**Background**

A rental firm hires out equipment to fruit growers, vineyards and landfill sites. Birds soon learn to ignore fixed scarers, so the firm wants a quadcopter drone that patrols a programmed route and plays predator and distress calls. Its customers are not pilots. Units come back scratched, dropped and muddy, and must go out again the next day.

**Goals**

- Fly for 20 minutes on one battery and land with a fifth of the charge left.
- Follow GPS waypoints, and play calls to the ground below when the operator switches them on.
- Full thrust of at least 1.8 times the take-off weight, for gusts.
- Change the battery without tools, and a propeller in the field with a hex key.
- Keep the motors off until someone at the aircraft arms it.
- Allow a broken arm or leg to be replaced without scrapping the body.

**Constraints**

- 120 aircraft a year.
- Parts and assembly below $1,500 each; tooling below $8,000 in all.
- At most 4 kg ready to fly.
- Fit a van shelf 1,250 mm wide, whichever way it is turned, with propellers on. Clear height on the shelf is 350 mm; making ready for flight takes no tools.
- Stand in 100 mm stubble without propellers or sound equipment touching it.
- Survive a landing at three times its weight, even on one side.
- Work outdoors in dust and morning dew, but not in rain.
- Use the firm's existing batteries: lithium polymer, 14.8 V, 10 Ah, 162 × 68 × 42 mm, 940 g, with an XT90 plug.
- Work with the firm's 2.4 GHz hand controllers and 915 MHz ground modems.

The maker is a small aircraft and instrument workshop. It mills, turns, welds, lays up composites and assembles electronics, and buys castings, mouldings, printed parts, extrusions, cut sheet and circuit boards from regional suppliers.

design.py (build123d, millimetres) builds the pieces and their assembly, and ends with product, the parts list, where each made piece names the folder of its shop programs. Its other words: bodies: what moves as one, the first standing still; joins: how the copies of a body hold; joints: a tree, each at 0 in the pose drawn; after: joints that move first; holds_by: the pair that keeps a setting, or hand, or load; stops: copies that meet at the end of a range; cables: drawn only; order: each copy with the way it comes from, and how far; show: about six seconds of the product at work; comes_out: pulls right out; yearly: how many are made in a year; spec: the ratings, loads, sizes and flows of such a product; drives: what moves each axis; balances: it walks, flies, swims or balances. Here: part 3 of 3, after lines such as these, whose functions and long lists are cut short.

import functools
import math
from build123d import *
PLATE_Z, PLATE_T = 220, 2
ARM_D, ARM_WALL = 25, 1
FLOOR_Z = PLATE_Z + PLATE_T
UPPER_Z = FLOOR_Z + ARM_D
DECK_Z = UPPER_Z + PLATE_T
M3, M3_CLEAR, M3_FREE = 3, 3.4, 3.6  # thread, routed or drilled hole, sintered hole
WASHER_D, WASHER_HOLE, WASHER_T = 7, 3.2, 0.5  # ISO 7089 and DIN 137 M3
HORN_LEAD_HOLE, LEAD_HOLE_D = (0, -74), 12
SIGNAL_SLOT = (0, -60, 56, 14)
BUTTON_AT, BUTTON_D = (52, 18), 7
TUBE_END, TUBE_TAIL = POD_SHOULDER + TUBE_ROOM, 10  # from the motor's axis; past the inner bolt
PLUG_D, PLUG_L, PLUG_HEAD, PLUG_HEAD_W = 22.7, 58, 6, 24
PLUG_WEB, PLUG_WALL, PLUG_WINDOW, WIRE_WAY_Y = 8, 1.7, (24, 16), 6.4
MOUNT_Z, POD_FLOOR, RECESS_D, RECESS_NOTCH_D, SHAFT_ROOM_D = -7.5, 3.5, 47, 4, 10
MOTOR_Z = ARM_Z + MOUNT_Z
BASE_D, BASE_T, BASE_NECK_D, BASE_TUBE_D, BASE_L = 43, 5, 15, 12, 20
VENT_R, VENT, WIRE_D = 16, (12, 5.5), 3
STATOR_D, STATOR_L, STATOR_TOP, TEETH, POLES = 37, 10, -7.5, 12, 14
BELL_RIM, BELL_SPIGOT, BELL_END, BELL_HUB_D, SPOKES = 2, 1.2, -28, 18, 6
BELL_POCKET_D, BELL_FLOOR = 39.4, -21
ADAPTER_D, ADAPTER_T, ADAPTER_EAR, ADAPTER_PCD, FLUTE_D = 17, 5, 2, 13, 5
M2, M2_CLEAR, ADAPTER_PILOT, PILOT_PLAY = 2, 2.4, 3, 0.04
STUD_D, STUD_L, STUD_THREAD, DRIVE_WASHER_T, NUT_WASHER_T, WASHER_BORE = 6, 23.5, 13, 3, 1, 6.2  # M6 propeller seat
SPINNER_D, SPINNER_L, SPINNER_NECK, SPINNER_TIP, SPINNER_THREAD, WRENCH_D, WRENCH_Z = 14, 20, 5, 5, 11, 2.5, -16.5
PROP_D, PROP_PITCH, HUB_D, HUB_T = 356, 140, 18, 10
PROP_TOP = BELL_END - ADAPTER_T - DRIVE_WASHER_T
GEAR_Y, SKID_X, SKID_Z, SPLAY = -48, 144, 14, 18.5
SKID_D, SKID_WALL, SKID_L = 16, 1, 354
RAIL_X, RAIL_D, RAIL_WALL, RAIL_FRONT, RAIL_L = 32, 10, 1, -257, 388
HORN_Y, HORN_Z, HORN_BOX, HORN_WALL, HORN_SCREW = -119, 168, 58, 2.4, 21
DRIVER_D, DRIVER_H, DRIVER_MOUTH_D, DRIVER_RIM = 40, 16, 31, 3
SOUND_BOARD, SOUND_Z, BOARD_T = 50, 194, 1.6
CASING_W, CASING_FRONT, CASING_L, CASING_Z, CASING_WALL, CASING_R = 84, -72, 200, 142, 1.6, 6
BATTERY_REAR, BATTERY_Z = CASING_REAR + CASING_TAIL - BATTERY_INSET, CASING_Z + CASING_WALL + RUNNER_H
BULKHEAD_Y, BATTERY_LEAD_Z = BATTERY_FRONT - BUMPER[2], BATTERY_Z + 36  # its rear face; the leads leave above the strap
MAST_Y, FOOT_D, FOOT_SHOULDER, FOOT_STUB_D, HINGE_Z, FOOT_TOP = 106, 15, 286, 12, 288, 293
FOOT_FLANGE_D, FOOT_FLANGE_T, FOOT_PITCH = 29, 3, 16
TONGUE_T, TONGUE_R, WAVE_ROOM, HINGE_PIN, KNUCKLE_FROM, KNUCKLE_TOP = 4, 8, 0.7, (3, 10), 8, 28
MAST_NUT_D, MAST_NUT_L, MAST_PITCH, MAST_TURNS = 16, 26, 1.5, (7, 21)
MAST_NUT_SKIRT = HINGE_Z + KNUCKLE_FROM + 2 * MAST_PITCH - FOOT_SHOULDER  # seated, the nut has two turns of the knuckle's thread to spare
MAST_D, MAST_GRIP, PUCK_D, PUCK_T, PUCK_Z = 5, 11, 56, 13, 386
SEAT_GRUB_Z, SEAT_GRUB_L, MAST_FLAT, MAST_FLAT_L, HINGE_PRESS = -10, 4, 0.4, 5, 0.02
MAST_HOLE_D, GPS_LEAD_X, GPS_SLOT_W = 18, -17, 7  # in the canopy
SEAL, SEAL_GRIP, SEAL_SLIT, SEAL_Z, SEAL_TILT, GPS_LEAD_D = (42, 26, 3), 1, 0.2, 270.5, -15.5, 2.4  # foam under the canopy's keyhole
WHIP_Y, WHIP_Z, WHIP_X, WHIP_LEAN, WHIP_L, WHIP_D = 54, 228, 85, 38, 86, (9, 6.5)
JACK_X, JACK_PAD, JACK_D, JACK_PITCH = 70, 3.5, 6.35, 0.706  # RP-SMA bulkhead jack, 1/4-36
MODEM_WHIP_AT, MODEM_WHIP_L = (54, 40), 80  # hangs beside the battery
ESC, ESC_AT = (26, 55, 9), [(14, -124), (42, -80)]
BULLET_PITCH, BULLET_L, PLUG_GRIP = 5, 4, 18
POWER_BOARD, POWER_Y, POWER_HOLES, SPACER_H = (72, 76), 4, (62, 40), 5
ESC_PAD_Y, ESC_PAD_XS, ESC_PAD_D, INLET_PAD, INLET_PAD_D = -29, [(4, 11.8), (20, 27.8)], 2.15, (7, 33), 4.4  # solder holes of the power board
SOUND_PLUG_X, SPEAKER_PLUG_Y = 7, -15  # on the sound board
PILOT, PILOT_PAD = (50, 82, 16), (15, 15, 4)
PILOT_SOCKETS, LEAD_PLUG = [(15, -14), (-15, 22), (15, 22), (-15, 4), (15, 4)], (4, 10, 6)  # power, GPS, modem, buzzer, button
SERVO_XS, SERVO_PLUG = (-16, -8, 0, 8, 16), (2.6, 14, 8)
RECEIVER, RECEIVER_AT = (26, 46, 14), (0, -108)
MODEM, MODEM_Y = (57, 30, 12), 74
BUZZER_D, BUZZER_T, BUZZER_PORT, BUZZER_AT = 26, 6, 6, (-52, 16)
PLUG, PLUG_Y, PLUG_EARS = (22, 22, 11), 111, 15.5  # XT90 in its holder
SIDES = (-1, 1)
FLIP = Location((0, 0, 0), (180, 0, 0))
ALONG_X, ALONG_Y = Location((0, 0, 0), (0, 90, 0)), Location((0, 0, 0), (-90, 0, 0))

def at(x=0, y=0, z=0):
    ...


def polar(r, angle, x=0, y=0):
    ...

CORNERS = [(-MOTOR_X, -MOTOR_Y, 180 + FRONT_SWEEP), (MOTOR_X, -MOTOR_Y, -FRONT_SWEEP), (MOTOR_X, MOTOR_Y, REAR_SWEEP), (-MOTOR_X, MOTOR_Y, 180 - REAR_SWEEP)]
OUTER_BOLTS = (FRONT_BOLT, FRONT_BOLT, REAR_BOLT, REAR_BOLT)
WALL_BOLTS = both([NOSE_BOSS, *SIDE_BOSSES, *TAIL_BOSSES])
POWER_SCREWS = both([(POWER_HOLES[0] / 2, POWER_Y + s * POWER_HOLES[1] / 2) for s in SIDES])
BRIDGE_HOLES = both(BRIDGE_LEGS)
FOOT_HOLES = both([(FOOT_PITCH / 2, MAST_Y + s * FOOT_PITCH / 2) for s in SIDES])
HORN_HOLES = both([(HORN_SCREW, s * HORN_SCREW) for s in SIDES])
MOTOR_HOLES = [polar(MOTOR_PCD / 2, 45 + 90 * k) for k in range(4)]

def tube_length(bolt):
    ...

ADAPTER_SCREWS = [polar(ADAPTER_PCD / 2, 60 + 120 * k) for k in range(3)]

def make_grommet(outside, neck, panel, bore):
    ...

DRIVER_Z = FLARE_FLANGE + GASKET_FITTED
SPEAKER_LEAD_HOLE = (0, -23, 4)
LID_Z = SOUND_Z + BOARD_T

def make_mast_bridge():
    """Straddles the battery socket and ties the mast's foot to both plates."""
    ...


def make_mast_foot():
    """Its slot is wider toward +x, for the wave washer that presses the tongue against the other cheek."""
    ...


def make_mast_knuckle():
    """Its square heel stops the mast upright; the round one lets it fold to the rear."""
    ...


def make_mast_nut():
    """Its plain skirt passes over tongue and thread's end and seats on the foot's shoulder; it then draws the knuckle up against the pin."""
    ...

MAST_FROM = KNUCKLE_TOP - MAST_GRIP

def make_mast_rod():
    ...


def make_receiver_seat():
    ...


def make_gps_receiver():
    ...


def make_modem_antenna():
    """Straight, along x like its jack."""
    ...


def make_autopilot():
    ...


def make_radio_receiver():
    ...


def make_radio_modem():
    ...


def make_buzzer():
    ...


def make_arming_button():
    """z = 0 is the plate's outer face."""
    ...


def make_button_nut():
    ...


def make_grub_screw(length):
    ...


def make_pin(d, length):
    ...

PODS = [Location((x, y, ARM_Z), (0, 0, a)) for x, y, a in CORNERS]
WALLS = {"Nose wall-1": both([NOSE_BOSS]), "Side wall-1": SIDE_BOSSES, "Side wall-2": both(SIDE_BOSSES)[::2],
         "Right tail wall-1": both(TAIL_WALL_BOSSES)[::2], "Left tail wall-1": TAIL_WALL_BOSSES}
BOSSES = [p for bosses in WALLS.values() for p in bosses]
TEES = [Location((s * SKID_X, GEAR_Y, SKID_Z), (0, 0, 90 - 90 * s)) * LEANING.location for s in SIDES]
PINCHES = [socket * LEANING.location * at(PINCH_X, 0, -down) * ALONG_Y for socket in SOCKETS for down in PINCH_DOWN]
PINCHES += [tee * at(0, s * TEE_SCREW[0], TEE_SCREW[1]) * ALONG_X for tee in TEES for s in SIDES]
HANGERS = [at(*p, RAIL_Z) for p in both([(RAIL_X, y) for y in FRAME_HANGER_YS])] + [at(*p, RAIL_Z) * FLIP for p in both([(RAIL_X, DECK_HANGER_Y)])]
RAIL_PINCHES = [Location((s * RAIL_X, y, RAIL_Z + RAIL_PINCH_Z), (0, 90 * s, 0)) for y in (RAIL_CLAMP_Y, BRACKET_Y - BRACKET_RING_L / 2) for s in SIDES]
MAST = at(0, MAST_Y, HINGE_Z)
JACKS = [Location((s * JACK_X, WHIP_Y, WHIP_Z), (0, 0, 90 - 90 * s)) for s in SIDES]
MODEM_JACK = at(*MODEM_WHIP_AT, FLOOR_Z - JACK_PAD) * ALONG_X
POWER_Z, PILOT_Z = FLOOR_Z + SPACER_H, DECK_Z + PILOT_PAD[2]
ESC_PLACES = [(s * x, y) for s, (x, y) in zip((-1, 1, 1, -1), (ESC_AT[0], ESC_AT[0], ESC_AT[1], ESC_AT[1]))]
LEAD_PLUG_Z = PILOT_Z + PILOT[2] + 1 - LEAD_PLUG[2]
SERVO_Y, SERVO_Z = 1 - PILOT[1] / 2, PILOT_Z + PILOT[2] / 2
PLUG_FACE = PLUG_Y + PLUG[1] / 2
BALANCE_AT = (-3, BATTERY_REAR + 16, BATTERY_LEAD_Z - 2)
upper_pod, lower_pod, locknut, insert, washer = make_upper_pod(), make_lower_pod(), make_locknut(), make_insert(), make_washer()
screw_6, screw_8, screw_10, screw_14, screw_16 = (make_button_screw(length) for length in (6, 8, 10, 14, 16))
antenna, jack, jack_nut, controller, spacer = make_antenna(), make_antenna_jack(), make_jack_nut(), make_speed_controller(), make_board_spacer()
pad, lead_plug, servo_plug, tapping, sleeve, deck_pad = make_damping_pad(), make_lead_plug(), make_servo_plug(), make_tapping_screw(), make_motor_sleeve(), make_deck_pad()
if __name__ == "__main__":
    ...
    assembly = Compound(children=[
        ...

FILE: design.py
        *[at(*p, FLOOR_Z) * spacer for p in POWER_SCREWS],  # Board spacer
        *[at(*p, POWER_Z + BOARD_T) * screw_14 for p in POWER_SCREWS],  # Board screw
        *[at(*p, PLATE_Z) * FLIP * locknut for p in POWER_SCREWS],  # Board nut
        *[at(*p, FLOOR_Z) * controller for p in ESC_PLACES],  # Speed controller
        at(*BUTTON_AT, PLATE_Z) * FLIP * make_arming_button(),  # Pre-arm button-1
        at(*BUTTON_AT, PLATE_Z) * FLIP * make_button_nut(),  # Button nut, thread lock-1
        at(*HORN_LEAD_HOLE, PLATE_Z + PLATE_T / 2) * make_grommet(LEAD_HOLE_D + 4, LEAD_HOLE_D, PLATE_T, LEAD_HOLE_D - 3),  # Lead grommet-1
        *[at(s * (PILOT[0] / 2 - 9), t * (PILOT[1] / 2 - 10), DECK_Z) * pad for s in SIDES for t in SIDES],  # Damping pad
        at(z=PILOT_Z) * make_autopilot(),  # Autopilot-1
        *[at(*p, LEAD_PLUG_Z) * lead_plug for p in PILOT_SOCKETS],  # Lead plug
        *[at(x, SERVO_Y, SERVO_Z - SERVO_PLUG[2] / 2) * servo_plug for x in SERVO_XS],  # Servo plug
        at(*RECEIVER_AT, DECK_Z) * make_radio_receiver(),  # Radio receiver-1
        at(0, MODEM_Y, DECK_Z) * make_radio_modem(),  # Radio modem-1
        at(*BUZZER_AT, FLOOR_Z) * make_buzzer(),  # Buzzer-1
        *[place * jack for place in JACKS + [MODEM_JACK]],  # Antenna jack
        *[place * jack_nut for place in JACKS + [MODEM_JACK * at(PLATE_T - JACK_PAD)]],  # Jack nut, thread lock
        *[place * antenna for place in JACKS],  # Antenna
        MODEM_JACK * make_modem_antenna(),  # Modem antenna-1
        at(z=FLOOR_Z) * make_mast_bridge(),  # Mast bridge-1
        *[at(*p, z) * end * insert for holes, z, end in ((BRIDGE_HOLES, FLOOR_Z, FLIP), (FOOT_HOLES, UPPER_Z, at())) for p in holes],  # Bridge insert
        MAST * make_mast_foot(),  # Mast foot-1
        *[at(*p, DECK_Z + FOOT_FLANGE_T) * screw_10 for p in FOOT_HOLES],  # Foot screw, thread lock
        MAST * ALONG_X * at(z=-HINGE_PIN[1] / 2) * make_pin(*HINGE_PIN),  # Hinge pin-1
        MAST * ALONG_X * at(z=TONGUE_T / 2 + WAVE_ROOM - WASHER_T) * washer,  # Wave washer-1
        MAST * make_mast_knuckle(),  # Mast knuckle-1
        at(0, MAST_Y, FOOT_SHOULDER) * make_mast_nut(),  # Mast nut-1
        MAST * at(z=MAST_FROM) * make_mast_rod(),  # Mast rod-1
        at(0, MAST_Y, PUCK_Z) * make_receiver_seat(),  # Receiver seat-1
        at(MAST_D / 2 - MAST_FLAT + SEAT_GRUB_L, MAST_Y, PUCK_Z + SEAT_GRUB_Z) * ALONG_X * make_grub_screw(SEAT_GRUB_L),  # Seat screw, thread lock-1
        at(0, MAST_Y, PUCK_Z) * make_gps_receiver(),  # GPS receiver-1
    ])



EAST, WEST, AFT, FORE, RISE, FALL = (1, 0, 0), (-1, 0, 0), (0, 1, 0), (0, -1, 0), (0, 0, 1), (0, 0, -1)
POWER_TOP, PILOT_TOP = POWER_Z + BOARD_T, LEAD_PLUG_Z + LEAD_PLUG[2]


def lead(d, colour, *points, side=1):
    """A cable through places and headings on the frame; side = -1 mirrors it."""
    return {"d": d, "finish": f"{colour} rubber", "through": [[p[2] if len(p) > 2 else "frame", *[[side * v[0], v[1], v[2]] for v in p[:2]]] for p in points]}


def phase_wire(corner, k):
    """From the winding up through the motor's base, along the arm, through the root plug and round to the speed controller."""
    side, left = (1 if CORNERS[corner][0] > 0 else -1), 1 if corner < 2 else 2
    pod, heading, (esc_x, esc_y) = PODS[left], CORNERS[left][2] + 180, ESC_PLACES[left]
    inward, head = (*polar(1, heading), 0), -TUBE_END - tube_length(OUTER_BOLTS[left]) - PLUG_HEAD
    place = lambda x, y, z: tuple((pod * at(x, y, z)).position)
    way = [(place(-VENT_R, WIRE_D * k, MOUNT_Z + STATOR_TOP + 1.8), RISE), (place(-VENT_R, WIRE_D * k, -7), RISE), (place(-VENT_R - 10, WIRE_D * k, 3), inward),
           (place(head + PLUG_HEAD + PLUG_L + 6, WIRE_WAY_Y, WIRE_D * k), inward), (place(head - (6 if corner > 1 else 1), WIRE_WAY_Y, WIRE_D * k), inward)]
    (x, y, z), end_x, end_z = way[-1][0], esc_x - k * BULLET_PITCH, FLOOR_Z + ESC[2] / 2
    cos_start, sin_start = polar(1, heading)
    radius = (x - end_x) / (1 - sin_start)
    for share in (0.5, 1):
        cos_now, sin_now = polar(1, heading + (90 - heading) * share)
        way.append(((x - radius * (sin_now - sin_start), y + radius * (cos_now - cos_start), z + (end_z + 1 - z) * share ** 2 * (corner > 1)), (cos_now, sin_now, -0.25 * (corner > 1))))
    return lead(WIRE_D, ("red", "black", "yellow")[k], *way, ((end_x, esc_y - ESC[1] / 2 - BULLET_L, end_z), AFT), side=side)


def supply_wire(corner, pole):
    side, (x, y), pad = (1 if CORNERS[corner][0] > 0 else -1), ESC_AT[corner > 1], ESC_PAD_XS[corner > 1][pole]
    return lead(WIRE_D, ("red", "black")[pole], ((pad, ESC_PAD_Y, POWER_TOP), RISE), ((pad, ESC_PAD_Y - 10, POWER_TOP + 10), FORE) if corner < 2 else ((pad + 6, ESC_PAD_Y - 8, POWER_TOP + 10), (0.6, -0.8, -0.3)),
                ((x - 6 + 12 * pole, y + ESC[1] / 2, FLOOR_Z + 7), FORE), side=side)


def signal_lead(corner):
    side, (x, y), pin = (1 if CORNERS[corner][0] > 0 else -1), ESC_AT[corner > 1], SERVO_XS[4 if corner > 1 else 3]
    end = ((x - ESC[0] / 2, SIGNAL_SLOT[1], FLOOR_Z + 5), EAST) if corner > 1 else ((x, y + ESC[1] / 2, FLOOR_Z + 6), FORE)
    return lead(1.8, "white", ((pin, SERVO_Y - SERVO_PLUG[1] / 2, SERVO_Z), FORE), ((pin, SIGNAL_SLOT[1], DECK_Z), FALL), end, side=side)


def into_pilot(socket, x, y):
    """The last arch of a lead that comes up at x, y and goes down into one of the autopilot's plugs."""
    px, py = PILOT_SOCKETS[socket]
    return [((x, y, PILOT_TOP), RISE), (((x + px) / 2, (y + py) / 2, PILOT_TOP + 10), (px - x, py - y, 0)), ((px, py, PILOT_TOP), FALL)]


def to_horn(x, plug_x):
    return [((x, HORN_LEAD_HOLE[1], FLOOR_Z + 3), FALL), ((x, HORN_LEAD_HOLE[1], PLATE_Z - 4), FALL), ((plug_x, HORN_Y + SOUND_BOARD / 2, LID_Z + 3.5), FORE)]


def speaker_wire(side):
    y, z = HORN_Y + SPEAKER_LEAD_HOLE[1], HORN_Z + DRIVER_Z + 1
    return lead(1.2, "red" if side > 0 else "black", ((0.8, HORN_Y - DRIVER_D / 2, z), FORE), ((0.8, y - 1.2, z + 4.2), RISE), ((0.8, y, SOUND_Z), RISE), ((0.8, y, LID_Z + 7), RISE),
                ((1, y + 4, LID_Z + 11), AFT), ((1, HORN_Y + SPEAKER_PLUG_Y, LID_Z + 7), FALL), ((1, HORN_Y + SPEAKER_PLUG_Y, LID_Z + 1), FALL), side=side)


def battery_wires(side):
    colour, x, z, out = "red" if side > 0 else "black", side * PLUG[0] / 4, FLOOR_Z + PLUG[2] / 2, (20 + 3 * side, BATTERY_REAR, BATTERY_LEAD_Z)
    rear, pad_x = BATTERY_REAR + 2, side * INLET_PAD[0]
    return [lead(4.5, colour, (out, AFT), (((out[0] + x) / 2, rear + 22, (out[2] + z) / 2), (x - out[0], 0, 36)), ((x, rear, z), FORE), ((x, PLUG_FACE + PLUG_GRIP, z), FORE)),
            lead(4.5, colour, ((x, PLUG_Y - PLUG[1] / 2, z), FORE), ((pad_x, INLET_PAD[1] + 15, POWER_TOP + 15), FORE), ((pad_x, INLET_PAD[1], POWER_TOP), FALL))]


RECEIVER_REAR = RECEIVER_AT[1] + RECEIVER[1] / 2

CABLES = [
    *[wire for s in SIDES for wire in battery_wires(s)],
    lead(2.5, "white", ((BALANCE_AT[0], BATTERY_REAR, BALANCE_AT[2] + 2), AFT), ((BALANCE_AT[0], BALANCE_AT[1] - 4, BALANCE_AT[2] + 2), AFT)),
    *[supply_wire(corner, pole) for corner in range(4) for pole in range(2)],
    *[phase_wire(corner, k) for corner in range(4) for k in (-1, 0, 1)],
    *[signal_lead(corner) for corner in range(4)],
    lead(2.4, "red", ((POWER_BOARD[0] / 2 - 1, POWER_Y, POWER_TOP + 2), EAST), ((45, POWER_Y, POWER_TOP + 12), RISE), *into_pilot(0, 42, -10)),
    lead(GPS_LEAD_D, "black", ((-16, MAST_Y, PUCK_Z), FALL, "mast"), ((-4.5, MAST_Y, PUCK_Z - 32), FALL, "mast"), ((-4.5, MAST_Y, HINGE_Z + 52), FALL, "mast"),
         ((GPS_LEAD_X - 1, MAST_Y, HINGE_Z + 14), FALL, "mast"), ((GPS_LEAD_X, MAST_Y, SEAL_Z), FALL), ((GPS_LEAD_X, MAST_Y - 9, SEAL_Z - 9), FORE),
         ((-15, PILOT_SOCKETS[1][1] + 9, PILOT_TOP + 9), FORE), ((*PILOT_SOCKETS[1], PILOT_TOP), FALL)),
    lead(2.4, "black", ((15, MODEM_Y - MODEM[1] / 2, DECK_Z + 6), FORE), *into_pilot(2, 15, 48)),
    lead(1.6, "red", ((*BUZZER_AT, FLOOR_Z + BUZZER_T), RISE), *into_pilot(3, -42, 12)),
    lead(1.8, "black", ((BUTTON_AT[0] - 2, BUTTON_AT[1], PLATE_Z + 19), RISE), *into_pilot(4, 42, 14)),
    lead(1.8, "white", ((RECEIVER_AT[0] + 3, RECEIVER_REAR, DECK_Z + 9), AFT), ((0, SERVO_Y - SERVO_PLUG[1] / 2, SERVO_Z), AFT)),
    lead(1.8, "white", ((RECEIVER_AT[0] - 4, RECEIVER_REAR, DECK_Z + 9), AFT), ((-3, SIGNAL_SLOT[1] - 2, DECK_Z), FALL), *to_horn(-1.8, -SOUND_PLUG_X)),
    lead(2.4, "red", ((1 - POWER_BOARD[0] / 2, POWER_Y, POWER_TOP + 3), WEST), ((-47, POWER_Y - 12, POWER_TOP + 9), (0, -1, 0.4)), ((-22, -48, UPPER_Z - 5), (1, -0.7, 0)),
         ((1.8, HORN_LEAD_HOLE[1] + 10, FLOOR_Z + 14), (0.2, -1, -0.2)), *to_horn(1.8, SOUND_PLUG_X)),
    *[speaker_wire(s) for s in SIDES],
    *[lead(1.8, "black", ((RECEIVER[0] / 2, RECEIVER_REAR - 6, DECK_Z + 6), EAST), ((31, -60, DECK_Z + 3), AFT), ((31, 6, DECK_Z + 3), AFT), ((33, 25, UPPER_Z - 2), (0.2, 1, -0.8)),
           ((JACK_X - JACK_PAD - 8, WHIP_Y, WHIP_Z), EAST), side=s) for s in SIDES],
    lead(1.8, "black", ((MODEM[0] / 2 + 4, MODEM_Y, DECK_Z + MODEM[2] / 2), EAST), ((50, 58, DECK_Z + 10), (0.25, -1, 0)), ((*MODEM_WHIP_AT, DECK_Z), FALL), ((*MODEM_WHIP_AT, FLOOR_Z + 8), FALL)),
]


# ---------------------------------------------------------------- Bill of materials, joins and order

def copies(name, count, group=0):
    """The names of count copies, from the group-th such run."""
    return [f"{name}-{group * count + k + 1}" for k in range(count)]


def made(folder, material, finish, **more):
    return {"folder": folder, "material": material, "finish": finish, **more}


def bought(name, finish, material, grams, **more):
    return {"bought": name, "finish": finish, "material": material, "grams": grams, **more}


def standard(name, finish="blackened steel"):
    return {"bought": name, "finish": finish}


def thread(male, d, pitch, start, end, **more):
    return {"male": male, "d": d, "pitch": pitch, "from": list(start), "to": list(end), **more}


def put(names, way=None, travel=30, **more):
    names = [names] if isinstance(names, str) else list(names)
    return {"put": names, "from": list(way), "travel": travel, **more} if way else {"put": names, **more}


def aside(name, steps, way, travel):
    """A group that is built aside, and then put in."""
    return [{"group": name, "steps": steps}, put("@" + name, way, travel)]


def way_of(place, axis=Axis.Z, sign=1):
    return tuple(sign * axis.located(place).direction)


CARBON = "carbon fibre"
ALUMINIUM, SHEET_ALLOY, MAST_STEEL, PAD_RUBBER = "aluminium 6061-T6", "aluminium 5052-H32", "stainless steel 316", "rubber EPDM"
WEAVE, NYLON, RED, GREEN = "#2a2a2e plastic", "#1b1b1e plastic", "#c8161c paint", "#4a5c28 paint"
MOTOR = "brushless outrunner motor 3710, 580 rpm/V, 14.8 V 400 W, sensorless, balanced, 4 x M3 on 25"
PROPELLERS = ["Anticlockwise propeller-1", "Clockwise propeller-1", "Anticlockwise propeller-2", "Clockwise propeller-2"]
ADAPTERS = ["Left-hand adapter-1", "Propeller adapter-1", "Left-hand adapter-2", "Propeller adapter-2"]
SPINNERS = ["Left-hand nut-1", "Propeller nut-1", "Left-hand nut-2", "Propeller nut-2"]
STUD_ENDS, SPINNER_ENDS = ((0, 0, -ADAPTER_T - STUD_L), (0, 0, STUD_THREAD - ADAPTER_T - STUD_L)), ((0, 0, 0), (0, 0, -SPINNER_THREAD))
ARMS = copies("Front arm", 2) + copies("Rear arm", 2)
UPPER_PODS, LOWER_PODS = (copies(f"Front {half} pod", 2) + copies(f"Rear {half} pod", 2) for half in ("upper", "lower"))
ROTOR_NAMES = ["front right rotor", "front left rotor", "rear left rotor", "rear right rotor"]
STATOR_PIECES, BELL_PIECES = ("Motor base", "Stator core", "Stator winding"), ("Rotor magnet ring", "Bell cap", "Motor shaft")
FULL_THRUST, HARD_LANDING = 18.5, 118  # newtons: one rotor at 6,500 rpm; three times the weight of 4 kg
SPIN = (1, -1, 1, -1)  # anticlockwise from above is positive


def motor_steps(k):
    n = k + 1
    motor = [put([f"{piece}-{n}" for piece in STATOR_PIECES + BELL_PIECES]), put(ADAPTERS[k], FALL), put(copies("Adapter screw, thread lock", 3, k), FALL, 40)]
    drive = [put(LOWER_PODS[k]), put(f"Pod dowel-{n}", RISE), put(copies("Motor sleeve", 4, k), RISE), put(f"Motor pad-{n}", RISE),
             *aside(f"motor {n}", motor, FALL, 30), put(f"Motor plate-{n}", RISE), put(copies("Motor screw, thread lock", 4, k), RISE)]
    return [*aside(f"drive {n}", drive, FALL, 30), put(UPPER_PODS[k], RISE), put(copies("Pod screw", 4, k), FALL)]


def arm_steps(k):
    arm = [put(ARMS[k]), put(f"Root plug-{k + 1}", way_of(PODS[k], Axis.X, -1), 70), put(copies("Root bush", 2, k), RISE)]
    return [*aside(f"arm {k + 1}", arm, RISE, 40), put(copies("Arm screw, thread lock", 2, k), FALL)]


def pinch_steps(pair):
    way, back = (way_of(PINCHES[2 * pair], sign=sign) for sign in (1, -1))
    return [put(copies("Clamp washer", 2, pair), way), put(copies("Clamp screw", 2, pair), way), put(copies("Clamp washer", 2, pair + 4), back), put(copies("Clamp nut", 2, pair), back)]


def gear_steps(k):
    n, (front, rear) = k + 1, copies("Skid cap", 2, k)
    gear = [put(f"T-clamp-{n}"), put(f"Skid-{n}", FORE, SKID_L), put(f"Leg-{n}", way_of(TEES[k]), 50), *pinch_steps(2 + k), put(front, FORE, 45), put(rear, AFT, 45)]
    return [*aside(f"landing gear {n}", gear, way_of(TEES[k], sign=-1), 50), *pinch_steps(k)]


def hanger_steps(k):
    return [put(f"Rail hanger-{k + 1}"), put(copies("Hanger insert", 2, k), way_of(HANGERS[k])), put(f"Rail grommet-{k + 1}", FORE)]


def rail_pinch_steps(pair):
    return [step for k in (2 * pair, 2 * pair + 1) for step in (put(f"Rail nut-{k + 1}", way_of(RAIL_PINCHES[k], sign=-1), 12), put(f"Rail screw-{k + 1}", way_of(RAIL_PINCHES[k])))]


def wall_inserts(wall):
    """The lower ones, then the upper ones."""
    return [[f"Wall insert-{2 * BOSSES.index(p) + end}" for p in WALLS[wall]] for end in (1, 2)]


def floor_screws(holes):
    return [f"Floor screw, thread lock-{k + 1}" for k, p in enumerate(WALL_BOLTS + BRIDGE_HOLES) if p in holes]


def wall_steps(wall, jack=None):
    """Each wall is screwed to the lower plate as it is put there."""
    lower, upper = wall_inserts(wall)
    steps = [put(wall), put(lower, FALL), put(upper, RISE)]
    if jack:
        steps += [put(f"Antenna jack-{jack}", way_of(JACKS[jack - 1], Axis.X, -1)), put(f"Jack nut, thread lock-{jack}", way_of(JACKS[jack - 1], Axis.X))]
    return [*aside(wall.lower(), steps, RISE, 30), put(floor_screws(WALLS[wall]), FALL)]


HORN_STEPS = [
    put("Horn housing-1"), put(copies("Housing insert", 2), FORE), put("Horn driver-1", FALL),
    *aside("flare", [put("Horn flare-1"), put("Reflector cup-1", FALL, 60), put("Throat gasket-1", RISE)], FALL, 20), put("Sound board-1", RISE),
    put("Horn lid-1", RISE), put(copies("Horn screw", 4), RISE, 55), *[put(f"Horn nut-{k + 1}", path=[[0, 0, -6], [x, y, 0]]) for k, (x, y) in enumerate(HORN_HOLES)],
    put("Horn bracket-1", FORE, 20), put(copies("Bracket screw, thread lock", 2), FORE)]
CARRIER_STEPS = [
    put("Battery deck-1"), put(copies("Deck pad", 2), FALL), *[step for k in (4, 5) for step in aside(f"hanger {k + 1}", hanger_steps(k), RISE, 30)],
    *[step for k in (0, 1) for step in aside(f"rail clamp {k + 1}", [put(f"Rail clamp-{k + 1}"), put(copies("Hanger insert", 2, 6 + k), FALL)], RISE, 30)],
    put(copies("Hanger screw, thread lock", 8, 1), FALL),
    *aside("casing", [put("Battery casing-1"), put(copies("Casing insert", 6), RISE), put("Battery bumper-1", RISE, 50), put("Battery strap-1", in_place="threaded")], FALL, 20), put(copies("Casing screw, thread lock", 6), RISE)]
BELLY_STEPS = [
    *CARRIER_STEPS, put(copies("Rail", 2), FORE, RAIL_L), *rail_pinch_steps(0), *aside("horn", HORN_STEPS, FORE, 170), *rail_pinch_steps(1),
    *[step for k in range(4) for step in aside(f"hanger {k + 1}", hanger_steps(k), FORE if k < 2 else AFT, 110)],
    put(["Rail plug-1", "Rail plug-3"], FORE), put(["Rail plug-2", "Rail plug-4"], AFT)]
MAST_STEPS = [
    put("Mast foot-1"), *aside("mast rod", [put("Mast knuckle-1"), put("Mast rod-1", RISE)], RISE, 20), put("Wave washer-1", AFT, 15), put("Hinge pin-1", EAST), put("Mast nut-1", RISE, 100)]
ORDER = [
    put("Lower plate-1"), put("Lead grommet-1", RISE), put("Pre-arm button-1", RISE), put("Button nut, thread lock-1", FALL), put("Antenna jack-3", RISE), put("Jack nut, thread lock-3", FALL),
    put("Battery socket-1", RISE), put(copies("Inlet screw", 2), FALL), put(copies("Inlet nut", 2), RISE),
    put(copies("Board spacer", 4), RISE), put("Power board-1", RISE), put(copies("Board screw", 4), RISE), put(copies("Board nut", 4), FALL), put([*copies("Speed controller", 4), "Buzzer-1"], RISE),
    *aside("bridge", [put("Mast bridge-1"), put(copies("Bridge insert", 4), FALL), put(copies("Bridge insert", 4, 1), RISE)], RISE, 30), put(floor_screws(BRIDGE_HOLES), FALL),
    *wall_steps("Nose wall-1"), *wall_steps("Side wall-1"), *wall_steps("Side wall-2"), *wall_steps("Right tail wall-1", 1), *wall_steps("Left tail wall-1", 2),
    *[step for k in range(4) for step in arm_steps(k)], put(copies("Leg socket", 2), FALL, 20), put(copies("Socket screw, thread lock", 8), FALL),
    *aside("belly", BELLY_STEPS, FALL, 90), put(copies("Hanger screw, thread lock", 8), RISE),
    *aside("upper deck", [put("Upper plate-1"), put(copies("Canopy post", 2), RISE), put(copies("Post screw, thread lock", 2), FALL)], RISE, 30),
    put(copies("Deck screw, thread lock", len(BOSSES)), RISE), put(copies("Arm screw, thread lock", 8, 1), RISE), *aside("mast", MAST_STEPS, RISE, 20), put(copies("Foot screw, thread lock", 4), RISE),
    *[step for k in range(4) for step in motor_steps(k)], *gear_steps(0), *gear_steps(1),
    put(copies("Damping pad", 4), RISE), put(["Autopilot-1", "Radio receiver-1", "Radio modem-1"], RISE), put(copies("Lead plug", 5), RISE), put(copies("Servo plug", 5), FORE, 15),
    put("Antenna-1", WEST), put("Antenna-2", EAST), put("Modem antenna-1", FALL),
    *aside("canopy", [put("Canopy-1"), put("Mast seal-1", FALL, 60)], RISE, 170), put(copies("Canopy screw, nylon patch", 2), RISE),
    *aside("GPS", [put("Receiver seat-1"), put("GPS receiver-1", RISE)], RISE, 20), put("Seat screw, thread lock-1", EAST),
    put(copies("Drive washer", 4), FALL), put(PROPELLERS, FALL), put(copies("Nut washer", 4), FALL), put(SPINNERS, FALL),
    # The pack slides in between the strap's two open ends, which are then closed over it
    *aside("pack", [put("Battery-1"), put("Pull tab-1", RISE)], AFT, CASING_L), put("Balance plug-1", AFT), put("Battery plug-1", AFT)]


def seated(how, *kinds):
    """Joins each host to its own run of copies."""
    return [[name, host, how] for kind, count, hosts in kinds for k, host in enumerate(hosts) for name in copies(kind, count, k)]


JOINS = [
    *[[pod, arm, "clamp"] for pods in (UPPER_PODS, LOWER_PODS) for pod, arm in zip(pods, ARMS)],
    *[[f"{a}-{n}", f"{b}-{n}", "clamp"] for n in (1, 2) for a, b in (("Leg socket", "Leg"), ("T-clamp", "Leg"), ("T-clamp", "Skid"))],
    *[[clamp, f"Rail-{n}", "clamp"] for n in (1, 2) for clamp in (f"Rail clamp-{n}", "Horn bracket-1")],
    *seated("press", ("Pod dowel", 1, LOWER_PODS), ("Motor sleeve", 4, LOWER_PODS), ("Skid cap", 2, copies("Skid", 2)), ("Hinge pin", 1, ["Mast foot-1"])),
    *[[f"Rail grommet-{k + 1}", f"Rail-{k % 2 + 1}", "press"] for k in range(len(HANGERS))],
    # The knurled inserts are melted into their holes
    *[[name, wall, "press"] for wall in WALLS for names in wall_inserts(wall) for name in names],
    *seated("press", ("Hanger insert", 2, copies("Rail hanger", 6) + copies("Rail clamp", 2)), ("Housing insert", 2, ["Horn housing-1"]), ("Casing insert", 6, ["Battery casing-1"]),
            ("Bridge insert", 8, ["Mast bridge-1"])),
    # Plugs hold by their sprung contacts and latches, and pull out by hand
    *seated("press", ("Lead plug", 5, ["Autopilot-1"]), ("Servo plug", 5, ["Autopilot-1"]), ("Battery plug", 1, ["Battery socket-1"])),
    *seated("snap", ("Rail grommet", 1, copies("Rail hanger", 6)), ("Lead grommet", 1, ["Lower plate-1"])),
    *seated("glue", ("Root plug", 1, ARMS), ("Root bush", 2, copies("Root plug", 4)), ("Rail plug", 2, copies("Rail", 2)), ("Deck pad", 2, ["Battery deck-1"])),
    ["Reflector cup-1", "Horn flare-1", "glue"], ["Throat gasket-1", "Horn flare-1", "glue"], ["Mast rod-1", "Mast knuckle-1", "glue"], ["Mast seal-1", "Canopy-1", "glue"],
    ["Battery bumper-1", "Battery casing-1", "glue"], ["Pull tab-1", "Battery-1", "glue"],
    # The electronics are stuck down with double-sided tape, and peel off to be changed
    *[[name, "Lower plate-1", "glue"] for name in (*copies("Speed controller", 4), "Buzzer-1")],
    *[[name, "Upper plate-1", "glue"] for name in ("Radio receiver-1", "Radio modem-1", *copies("Damping pad", 4))],
    *[[name, "Autopilot-1", "glue"] for name in copies("Damping pad", 4)], ["GPS receiver-1", "Receiver seat-1", "glue"],
    # The strap is wound round the casing's bulkhead and the pack, and closes on itself by hook and loop
    ["Battery strap-1", "Battery casing-1", "tie"]]

product = {
    "name": "Bird-scaring quadcopter drone",
    "yearly": 120,
    "pieces": {
        "Lower plate": made("lower_plate", CARBON, WEAVE), "Upper plate": made("upper_plate", CARBON, WEAVE), "Battery deck": made("battery_deck", CARBON, WEAVE),
        "Front arm": made("front_arm", CARBON, WEAVE), "Rear arm": made("rear_arm", CARBON, WEAVE), "Leg": made("leg", CARBON, WEAVE), "Skid": made("skid", CARBON, WEAVE), "Rail": made("rail", CARBON, WEAVE),
        "Canopy": made("canopy", "ASA", "#0c0b0d plastic"),
        **{name: made(name.lower().replace(" ", "_").replace("-", "_"), "PA12", NYLON) for name in (
            "Nose wall", "Side wall", "Left tail wall", "Right tail wall", "Root plug", "Leg socket", "T-clamp", "Rail hanger", "Rail clamp", "Rail plug", "Horn bracket", "Battery casing", "Mast bridge")},
        "Front upper pod": made("upper_pod", "PA12", "#17171a paint"), "Front lower pod": made("lower_pod", "PA12", "#17171a paint"),
        "Rear upper pod": made("upper_pod", "PA12", RED), "Rear lower pod": made("lower_pod", "PA12", RED),
        "Horn flare": made("horn_flare", "PA12", GREEN), "Reflector cup": made("reflector_cup", "PA12", GREEN), "Horn housing": made("horn_housing", "PA12", GREEN), "Horn lid": made("horn_lid", "PA12", GREEN),
        "Skid cap": made("skid_cap", "silicone", "#f2f0f4 plastic"),
        **{name: made(name.lower().replace(" ", "_"), "foam", "dark grey foam") for name in ("Throat gasket", "Battery bumper", "Deck pad", "Mast seal")},
        "Motor plate": made("motor_plate", SHEET_ALLOY, "aluminium"), "Motor pad": made("motor_pad", PAD_RUBBER, "black rubber"),
        "Propeller adapter": made("propeller_adapter", ALUMINIUM, "aluminium", threads=[thread(True, STUD_D, 1, *STUD_ENDS)]),
        "Left-hand adapter": made("left_hand_adapter", ALUMINIUM, "aluminium", threads=[thread(True, STUD_D, 1, *STUD_ENDS, left=True)]),
        "Propeller nut": made("propeller_nut", ALUMINIUM, "aluminium", threads=[thread(False, STUD_D, 1, *SPINNER_ENDS)]),
        "Left-hand nut": made("left_hand_nut", ALUMINIUM, "aluminium", threads=[thread(False, STUD_D, 1, *SPINNER_ENDS, left=True)]),
        "Drive washer": made("drive_washer", ALUMINIUM, "aluminium"), "Nut washer": made("nut_washer", ALUMINIUM, "aluminium"),
        "Canopy post": made("canopy_post", ALUMINIUM, "aluminium"), "Mast foot": made("mast_foot", ALUMINIUM, "black anodised aluminium"),
        "Mast knuckle": made("mast_knuckle", ALUMINIUM, "black anodised aluminium", threads=[thread(True, FOOT_STUB_D, MAST_PITCH, (0, 0, KNUCKLE_FROM), (0, 0, KNUCKLE_TOP))]),
        "Mast nut": made("mast_nut", ALUMINIUM, "black anodised aluminium", threads=[thread(False, FOOT_STUB_D, MAST_PITCH, (0, 0, MAST_NUT_SKIRT), (0, 0, MAST_NUT_L))]),
        "Mast rod": made("mast_rod", MAST_STEEL, "stainless steel"), "Receiver seat": made("receiver_seat", ALUMINIUM, "black anodised aluminium"),
        "Power board": made("power_board", "FR4", "green plastic"), "Sound board": made("sound_board", "FR4", "green plastic"),
        "Motor base": bought(MOTOR, "aluminium", "aluminium", 20, threads=[thread(False, M3, 0.5, (*p, 0), (*p, -BASE_T)) for p in MOTOR_HOLES]),
        "Stator core": bought(MOTOR, "steel", "electrical steel", 37), "Stator winding": bought(MOTOR, "copper", "copper", 19),
        "Rotor magnet ring": bought(MOTOR, "#101014 paint", "steel", 30), "Motor shaft": bought(MOTOR, "stainless steel", "stainless steel", 3),
        "Bell cap": bought(MOTOR, "aluminium", "aluminium", 12, threads=[thread(False, M2, 0.4, (*p, BELL_END), (*p, BELL_FLOOR)) for p in ADAPTER_SCREWS]),
        "Root bush": bought("round standoff M3 x 25, 5 mm, anodised", "black anodised aluminium", "aluminium", 0.9, threads=[thread(False, M3, 0.5, (0, 0, 0), (0, 0, ARM_D))]),
        "Motor sleeve": bought("spacer 3.2 x 5 x 6, anodised", "aluminium", "aluminium", 0.19),
        "Anticlockwise propeller": bought("propeller 14 x 5.5 in, anticlockwise", "#c4c1b8 plastic", "PA6-GF30", 27),
        "Clockwise propeller": bought("propeller 14 x 5.5 in, clockwise", "#c4c1b8 plastic", "PA6-GF30", 27),
        "Battery": bought("lithium polymer battery 4S 14.8 V 10 Ah 25C", "#30343c plastic", "pouch cells", 940),
        "Battery strap": bought("back-to-back hook-and-loop strap 20 x 540", "black fabric", "fabric", 7),
        "Battery plug": bought("XT90 plug, 90 A", "yellow plastic", "PA6", 8), "Battery socket": bought("XT90 socket in a screw-down holder, 90 A", "yellow plastic", "PA6", 9),
        "Pull tab": bought("self-adhesive battery pull tab 14 x 64", "black fabric", "fabric", 0.3), "Balance plug": bought("JST-XH plug, 5 pins", "white plastic", "PA6", 0.5),
        "Speed controller": bought("brushless speed controller (ESC) 40 A, 2 to 6S, sensorless", "#20242c plastic", "cased electronics", 28),
        "Autopilot": bought("flight controller 5 V 2 W with gyroscopes, accelerometers and barometer", "#202020 plastic", "ABS", 38),
        "Radio receiver": bought("radio control receiver 2.4 GHz 5 V, 8 channels, two antenna ports", "#303030 plastic", "ABS", 12),
        "Radio modem": bought("telemetry radio modem 915 MHz 5 V, 1 W", "#2a3a5a plastic", "ABS", 15),
        "GPS receiver": bought("GPS receiver with compass, 5 V", "#151517 plastic", "ABS", 26), "Buzzer": bought("piezo buzzer 5 V", "black plastic", "ABS", 4),
        "Antenna": bought("whip antenna 2.4 GHz with elbow, RP-SMA", "#202022 plastic", "TPE", 9, threads=[thread(False, JACK_D, JACK_PITCH, (2.5, 0, 0), (8, 0, 0))]),
        "Modem antenna": bought("whip antenna 915 MHz, straight, RP-SMA", "#202022 plastic", "TPE", 8, threads=[thread(False, JACK_D, JACK_PITCH, (2.5, 0, 0), (8, 0, 0))]),
        "Antenna jack": bought("RP-SMA bulkhead jack", "brass", "brass", 3, threads=[thread(True, JACK_D, JACK_PITCH, (-JACK_PAD, 0, 0), (7.5, 0, 0))]),
        "Jack nut, thread lock": bought("RP-SMA nut 1/4-36", "brass", "brass", 0.4, threads=[thread(False, JACK_D, JACK_PITCH, (0, 0, 0), (2, 0, 0))]),
        "Lead plug": bought("JST-GH plug", "white plastic", "PA6", 0.2), "Servo plug": bought("servo plug, 3 pins", "black plastic", "PA6", 0.3),
        "Damping pad": bought("self-adhesive damping foam pad 15 x 15 x 4", "grey foam", "foam", 0.2), "Board spacer": bought("spacer 3.2 x 6 x 5", "white plastic", "PA6", 0.1),
        "Horn driver": bought("horn loudspeaker driver 8 ohm 15 W, neodymium, 40 x 16", "zinc steel", "steel", 75),
        "Rail grommet": bought("rubber grommet 10 x 16 x 7", "black rubber", "rubber EPDM", 1.4), "Lead grommet": bought("rubber grommet 9 x 12 x 2", "black rubber", "rubber EPDM", 0.6),
        "Pre-arm button": bought("momentary push-button switch, 7 mm bush", "red plastic", "PA6", 3, threads=[thread(True, BUTTON_D, 0.75, (0, 0, -PLATE_T), (0, 0, 4))]),
        "Button nut, thread lock": bought("panel nut M7 x 0.75", "zinc steel", "steel", 0.7, threads=[thread(False, BUTTON_D, 0.75, (0, 0, 0), (0, 0, 2))]),
        "Hinge pin": {"bought": "ISO2338 3x10"}, "Pod dowel": {"bought": "ISO2338 4x6"}, "Wave washer": standard("DIN137 M3", "stainless steel"), "Clamp washer": standard("ISO7089 M3"),
        **{f"{name} insert": {"bought": "INSERT M3x4"} for name in ("Wall", "Bridge", "Hanger", "Housing", "Casing")},
        **{f"{name} nut": {"bought": "ISO10511 M3"} for name in ("Rail", "Clamp", "Inlet", "Board", "Horn")},
        **{f"{name} screw, thread lock": standard("ISO7380 M3x6") for name in ("Floor", "Deck", "Post", "Hanger", "Casing")},
        **{name: standard("ISO7380 M3x10") for name in ("Arm screw, thread lock", "Foot screw, thread lock", "Inlet screw")},
        **{name: standard("ISO7380 M3x14") for name in ("Socket screw, thread lock", "Board screw")},
        **{name: standard("ISO7380 M3x16") for name in ("Clamp screw", "Rail screw")},
        "Canopy screw, nylon patch": standard("ISO7380 M3x6"), "Bracket screw, thread lock": standard("ISO7380 M3x8", "stainless steel"), "Pod screw": standard("TAPPING 2.9x13"),
        "Motor screw, thread lock": standard("ISO4762 M3x12"), "Horn screw": standard("ISO4762 M3x45", "stainless steel"),
        "Adapter screw, thread lock": standard("ISO4762 M2x6", "stainless steel"), "Seat screw, thread lock": standard("ISO4026 M3x4"),
    },
    "bodies": {
        "frame": ["Lower plate-1"],
        **{name: [*[f"{piece}-{k + 1}" for piece in (*BELL_PIECES, "Drive washer", "Nut washer")], ADAPTERS[k], PROPELLERS[k], SPINNERS[k], *copies("Adapter screw, thread lock", 3, k)]
           for k, name in enumerate(ROTOR_NAMES)},
        "mast": ["Mast knuckle-1", "Mast rod-1", "Receiver seat-1", "Seat screw, thread lock-1", "GPS receiver-1"],
        "mast nut": ["Mast nut-1"],
    },
    "joins": JOINS,
    "joints": [
        *[{"name": name, "type": "hinge", "on": "frame", "moves": name, "at": [x, y, MOTOR_Z - BASE_L / 2], "axis": [0, 0, 1]} for name, (x, y, _) in zip(ROTOR_NAMES, CORNERS)],
        {"name": "mast", "type": "hinge", "on": "frame", "moves": "mast", "at": [0, MAST_Y, HINGE_Z], "axis": [-1, 0, 0], "range": [0, 90],
         "after": {"mast nut": 360 * MAST_TURNS[0]}, "holds_by": ["Wave washer-1", "Mast knuckle-1"]},
        {"name": "mast nut", "type": "screw", "on": "mast", "moves": "mast nut", "at": [0, MAST_Y, FOOT_SHOULDER + MAST_NUT_SKIRT], "axis": [0, 0, 1], "pitch": MAST_PITCH,
         "range": [0, 360 * MAST_TURNS[1]], "comes_out": True},
    ],
    "stops": [{"joint": "mast", "at": angle, "between": ["Mast knuckle-1", "Mast foot-1"]} for angle in (0, 90)] + [{"joint": "mast nut", "at": 0, "between": ["Mast nut-1", "Mast foot-1"]}],
    "drives": [{"joint": name, "by": [f"Stator core-{k + 1}", f"Rotor magnet ring-{k + 1}"], "rated": 0.3, "peak": 0.4, "speed": 6500 * 6} for k, name in enumerate(ROTOR_NAMES)],
    "balances": True,
    # Rail VBAT, 14.8 V, 30 A in hover and 87 A at full throttle: battery > XT90 (the isolator) > 0.5 milliohm shunt on the power board > a 40 A fuse and two wires to each 40 A speed controller.
    # Each motor (21 A at full throttle, 24 A while it speeds up): three phase wires through its arm from its controller; each controller: a signal lead from the autopilot's servo rail.
    # Rail 5 V, 1.35 A while the modem sends: 2 A fuse and 3 A converter on the power board > autopilot, in one lead with the volt and ampere signals; it feeds GPS, modem, receiver, buzzer and pre-arm button, one lead each.
    # Rail SOUND, 14.8 V, 1.6 A at most: 3 A fuse on the power board > pin 1 to pin 1 > sound board's 3.3 V regulator, bridge and filter > two wires to the 8 ohm driver (11 W at most, 3 W mean); the receiver's lead brings the switch channel.
    # The pack has no board of its own: at low voltage the autopilot lands and the speed controllers cut off, and it is charged outside the aircraft through its balance lead.
    # The pre-arm button holds all four motor outputs off until it is pressed; the transmitter has the fail-safe switch. Two coaxial leads run from the receiver to the tail antennas, one from the modem to its antenna under the plate.
    "cables": CABLES,
    "order": ORDER,
    "show": [{"move": {name: way * turn for name, way in zip(ROTOR_NAMES, SPIN)}, "seconds": seconds, "steady": True} for turn, seconds in ((180, 1), (900, 1.5), (3600, 3.5))],
    "spec": {"grams": 3300,
             "volts": 14.8, "watts": 355, "run_hours": 0.33, "use": "outdoor", "rpm": 4300,  # at that mass; as drawn, at 3.8 kg, hover is estimated at 4,600 rpm, 440 W and 16 minutes
             "loads": [*[{"on": name, "newtons": FULL_THRUST, "way": list(RISE), "at": [x, y, MOTOR_Z + PROP_TOP - HUB_T / 2]} for name, (x, y, _) in zip(PROPELLERS[1:3], CORNERS[1:3])],
                       {"on": "Lower plate-1", "newtons": HARD_LANDING, "way": list(FALL), "at": [0, GEAR_Y, FLOOR_Z]}]},
}
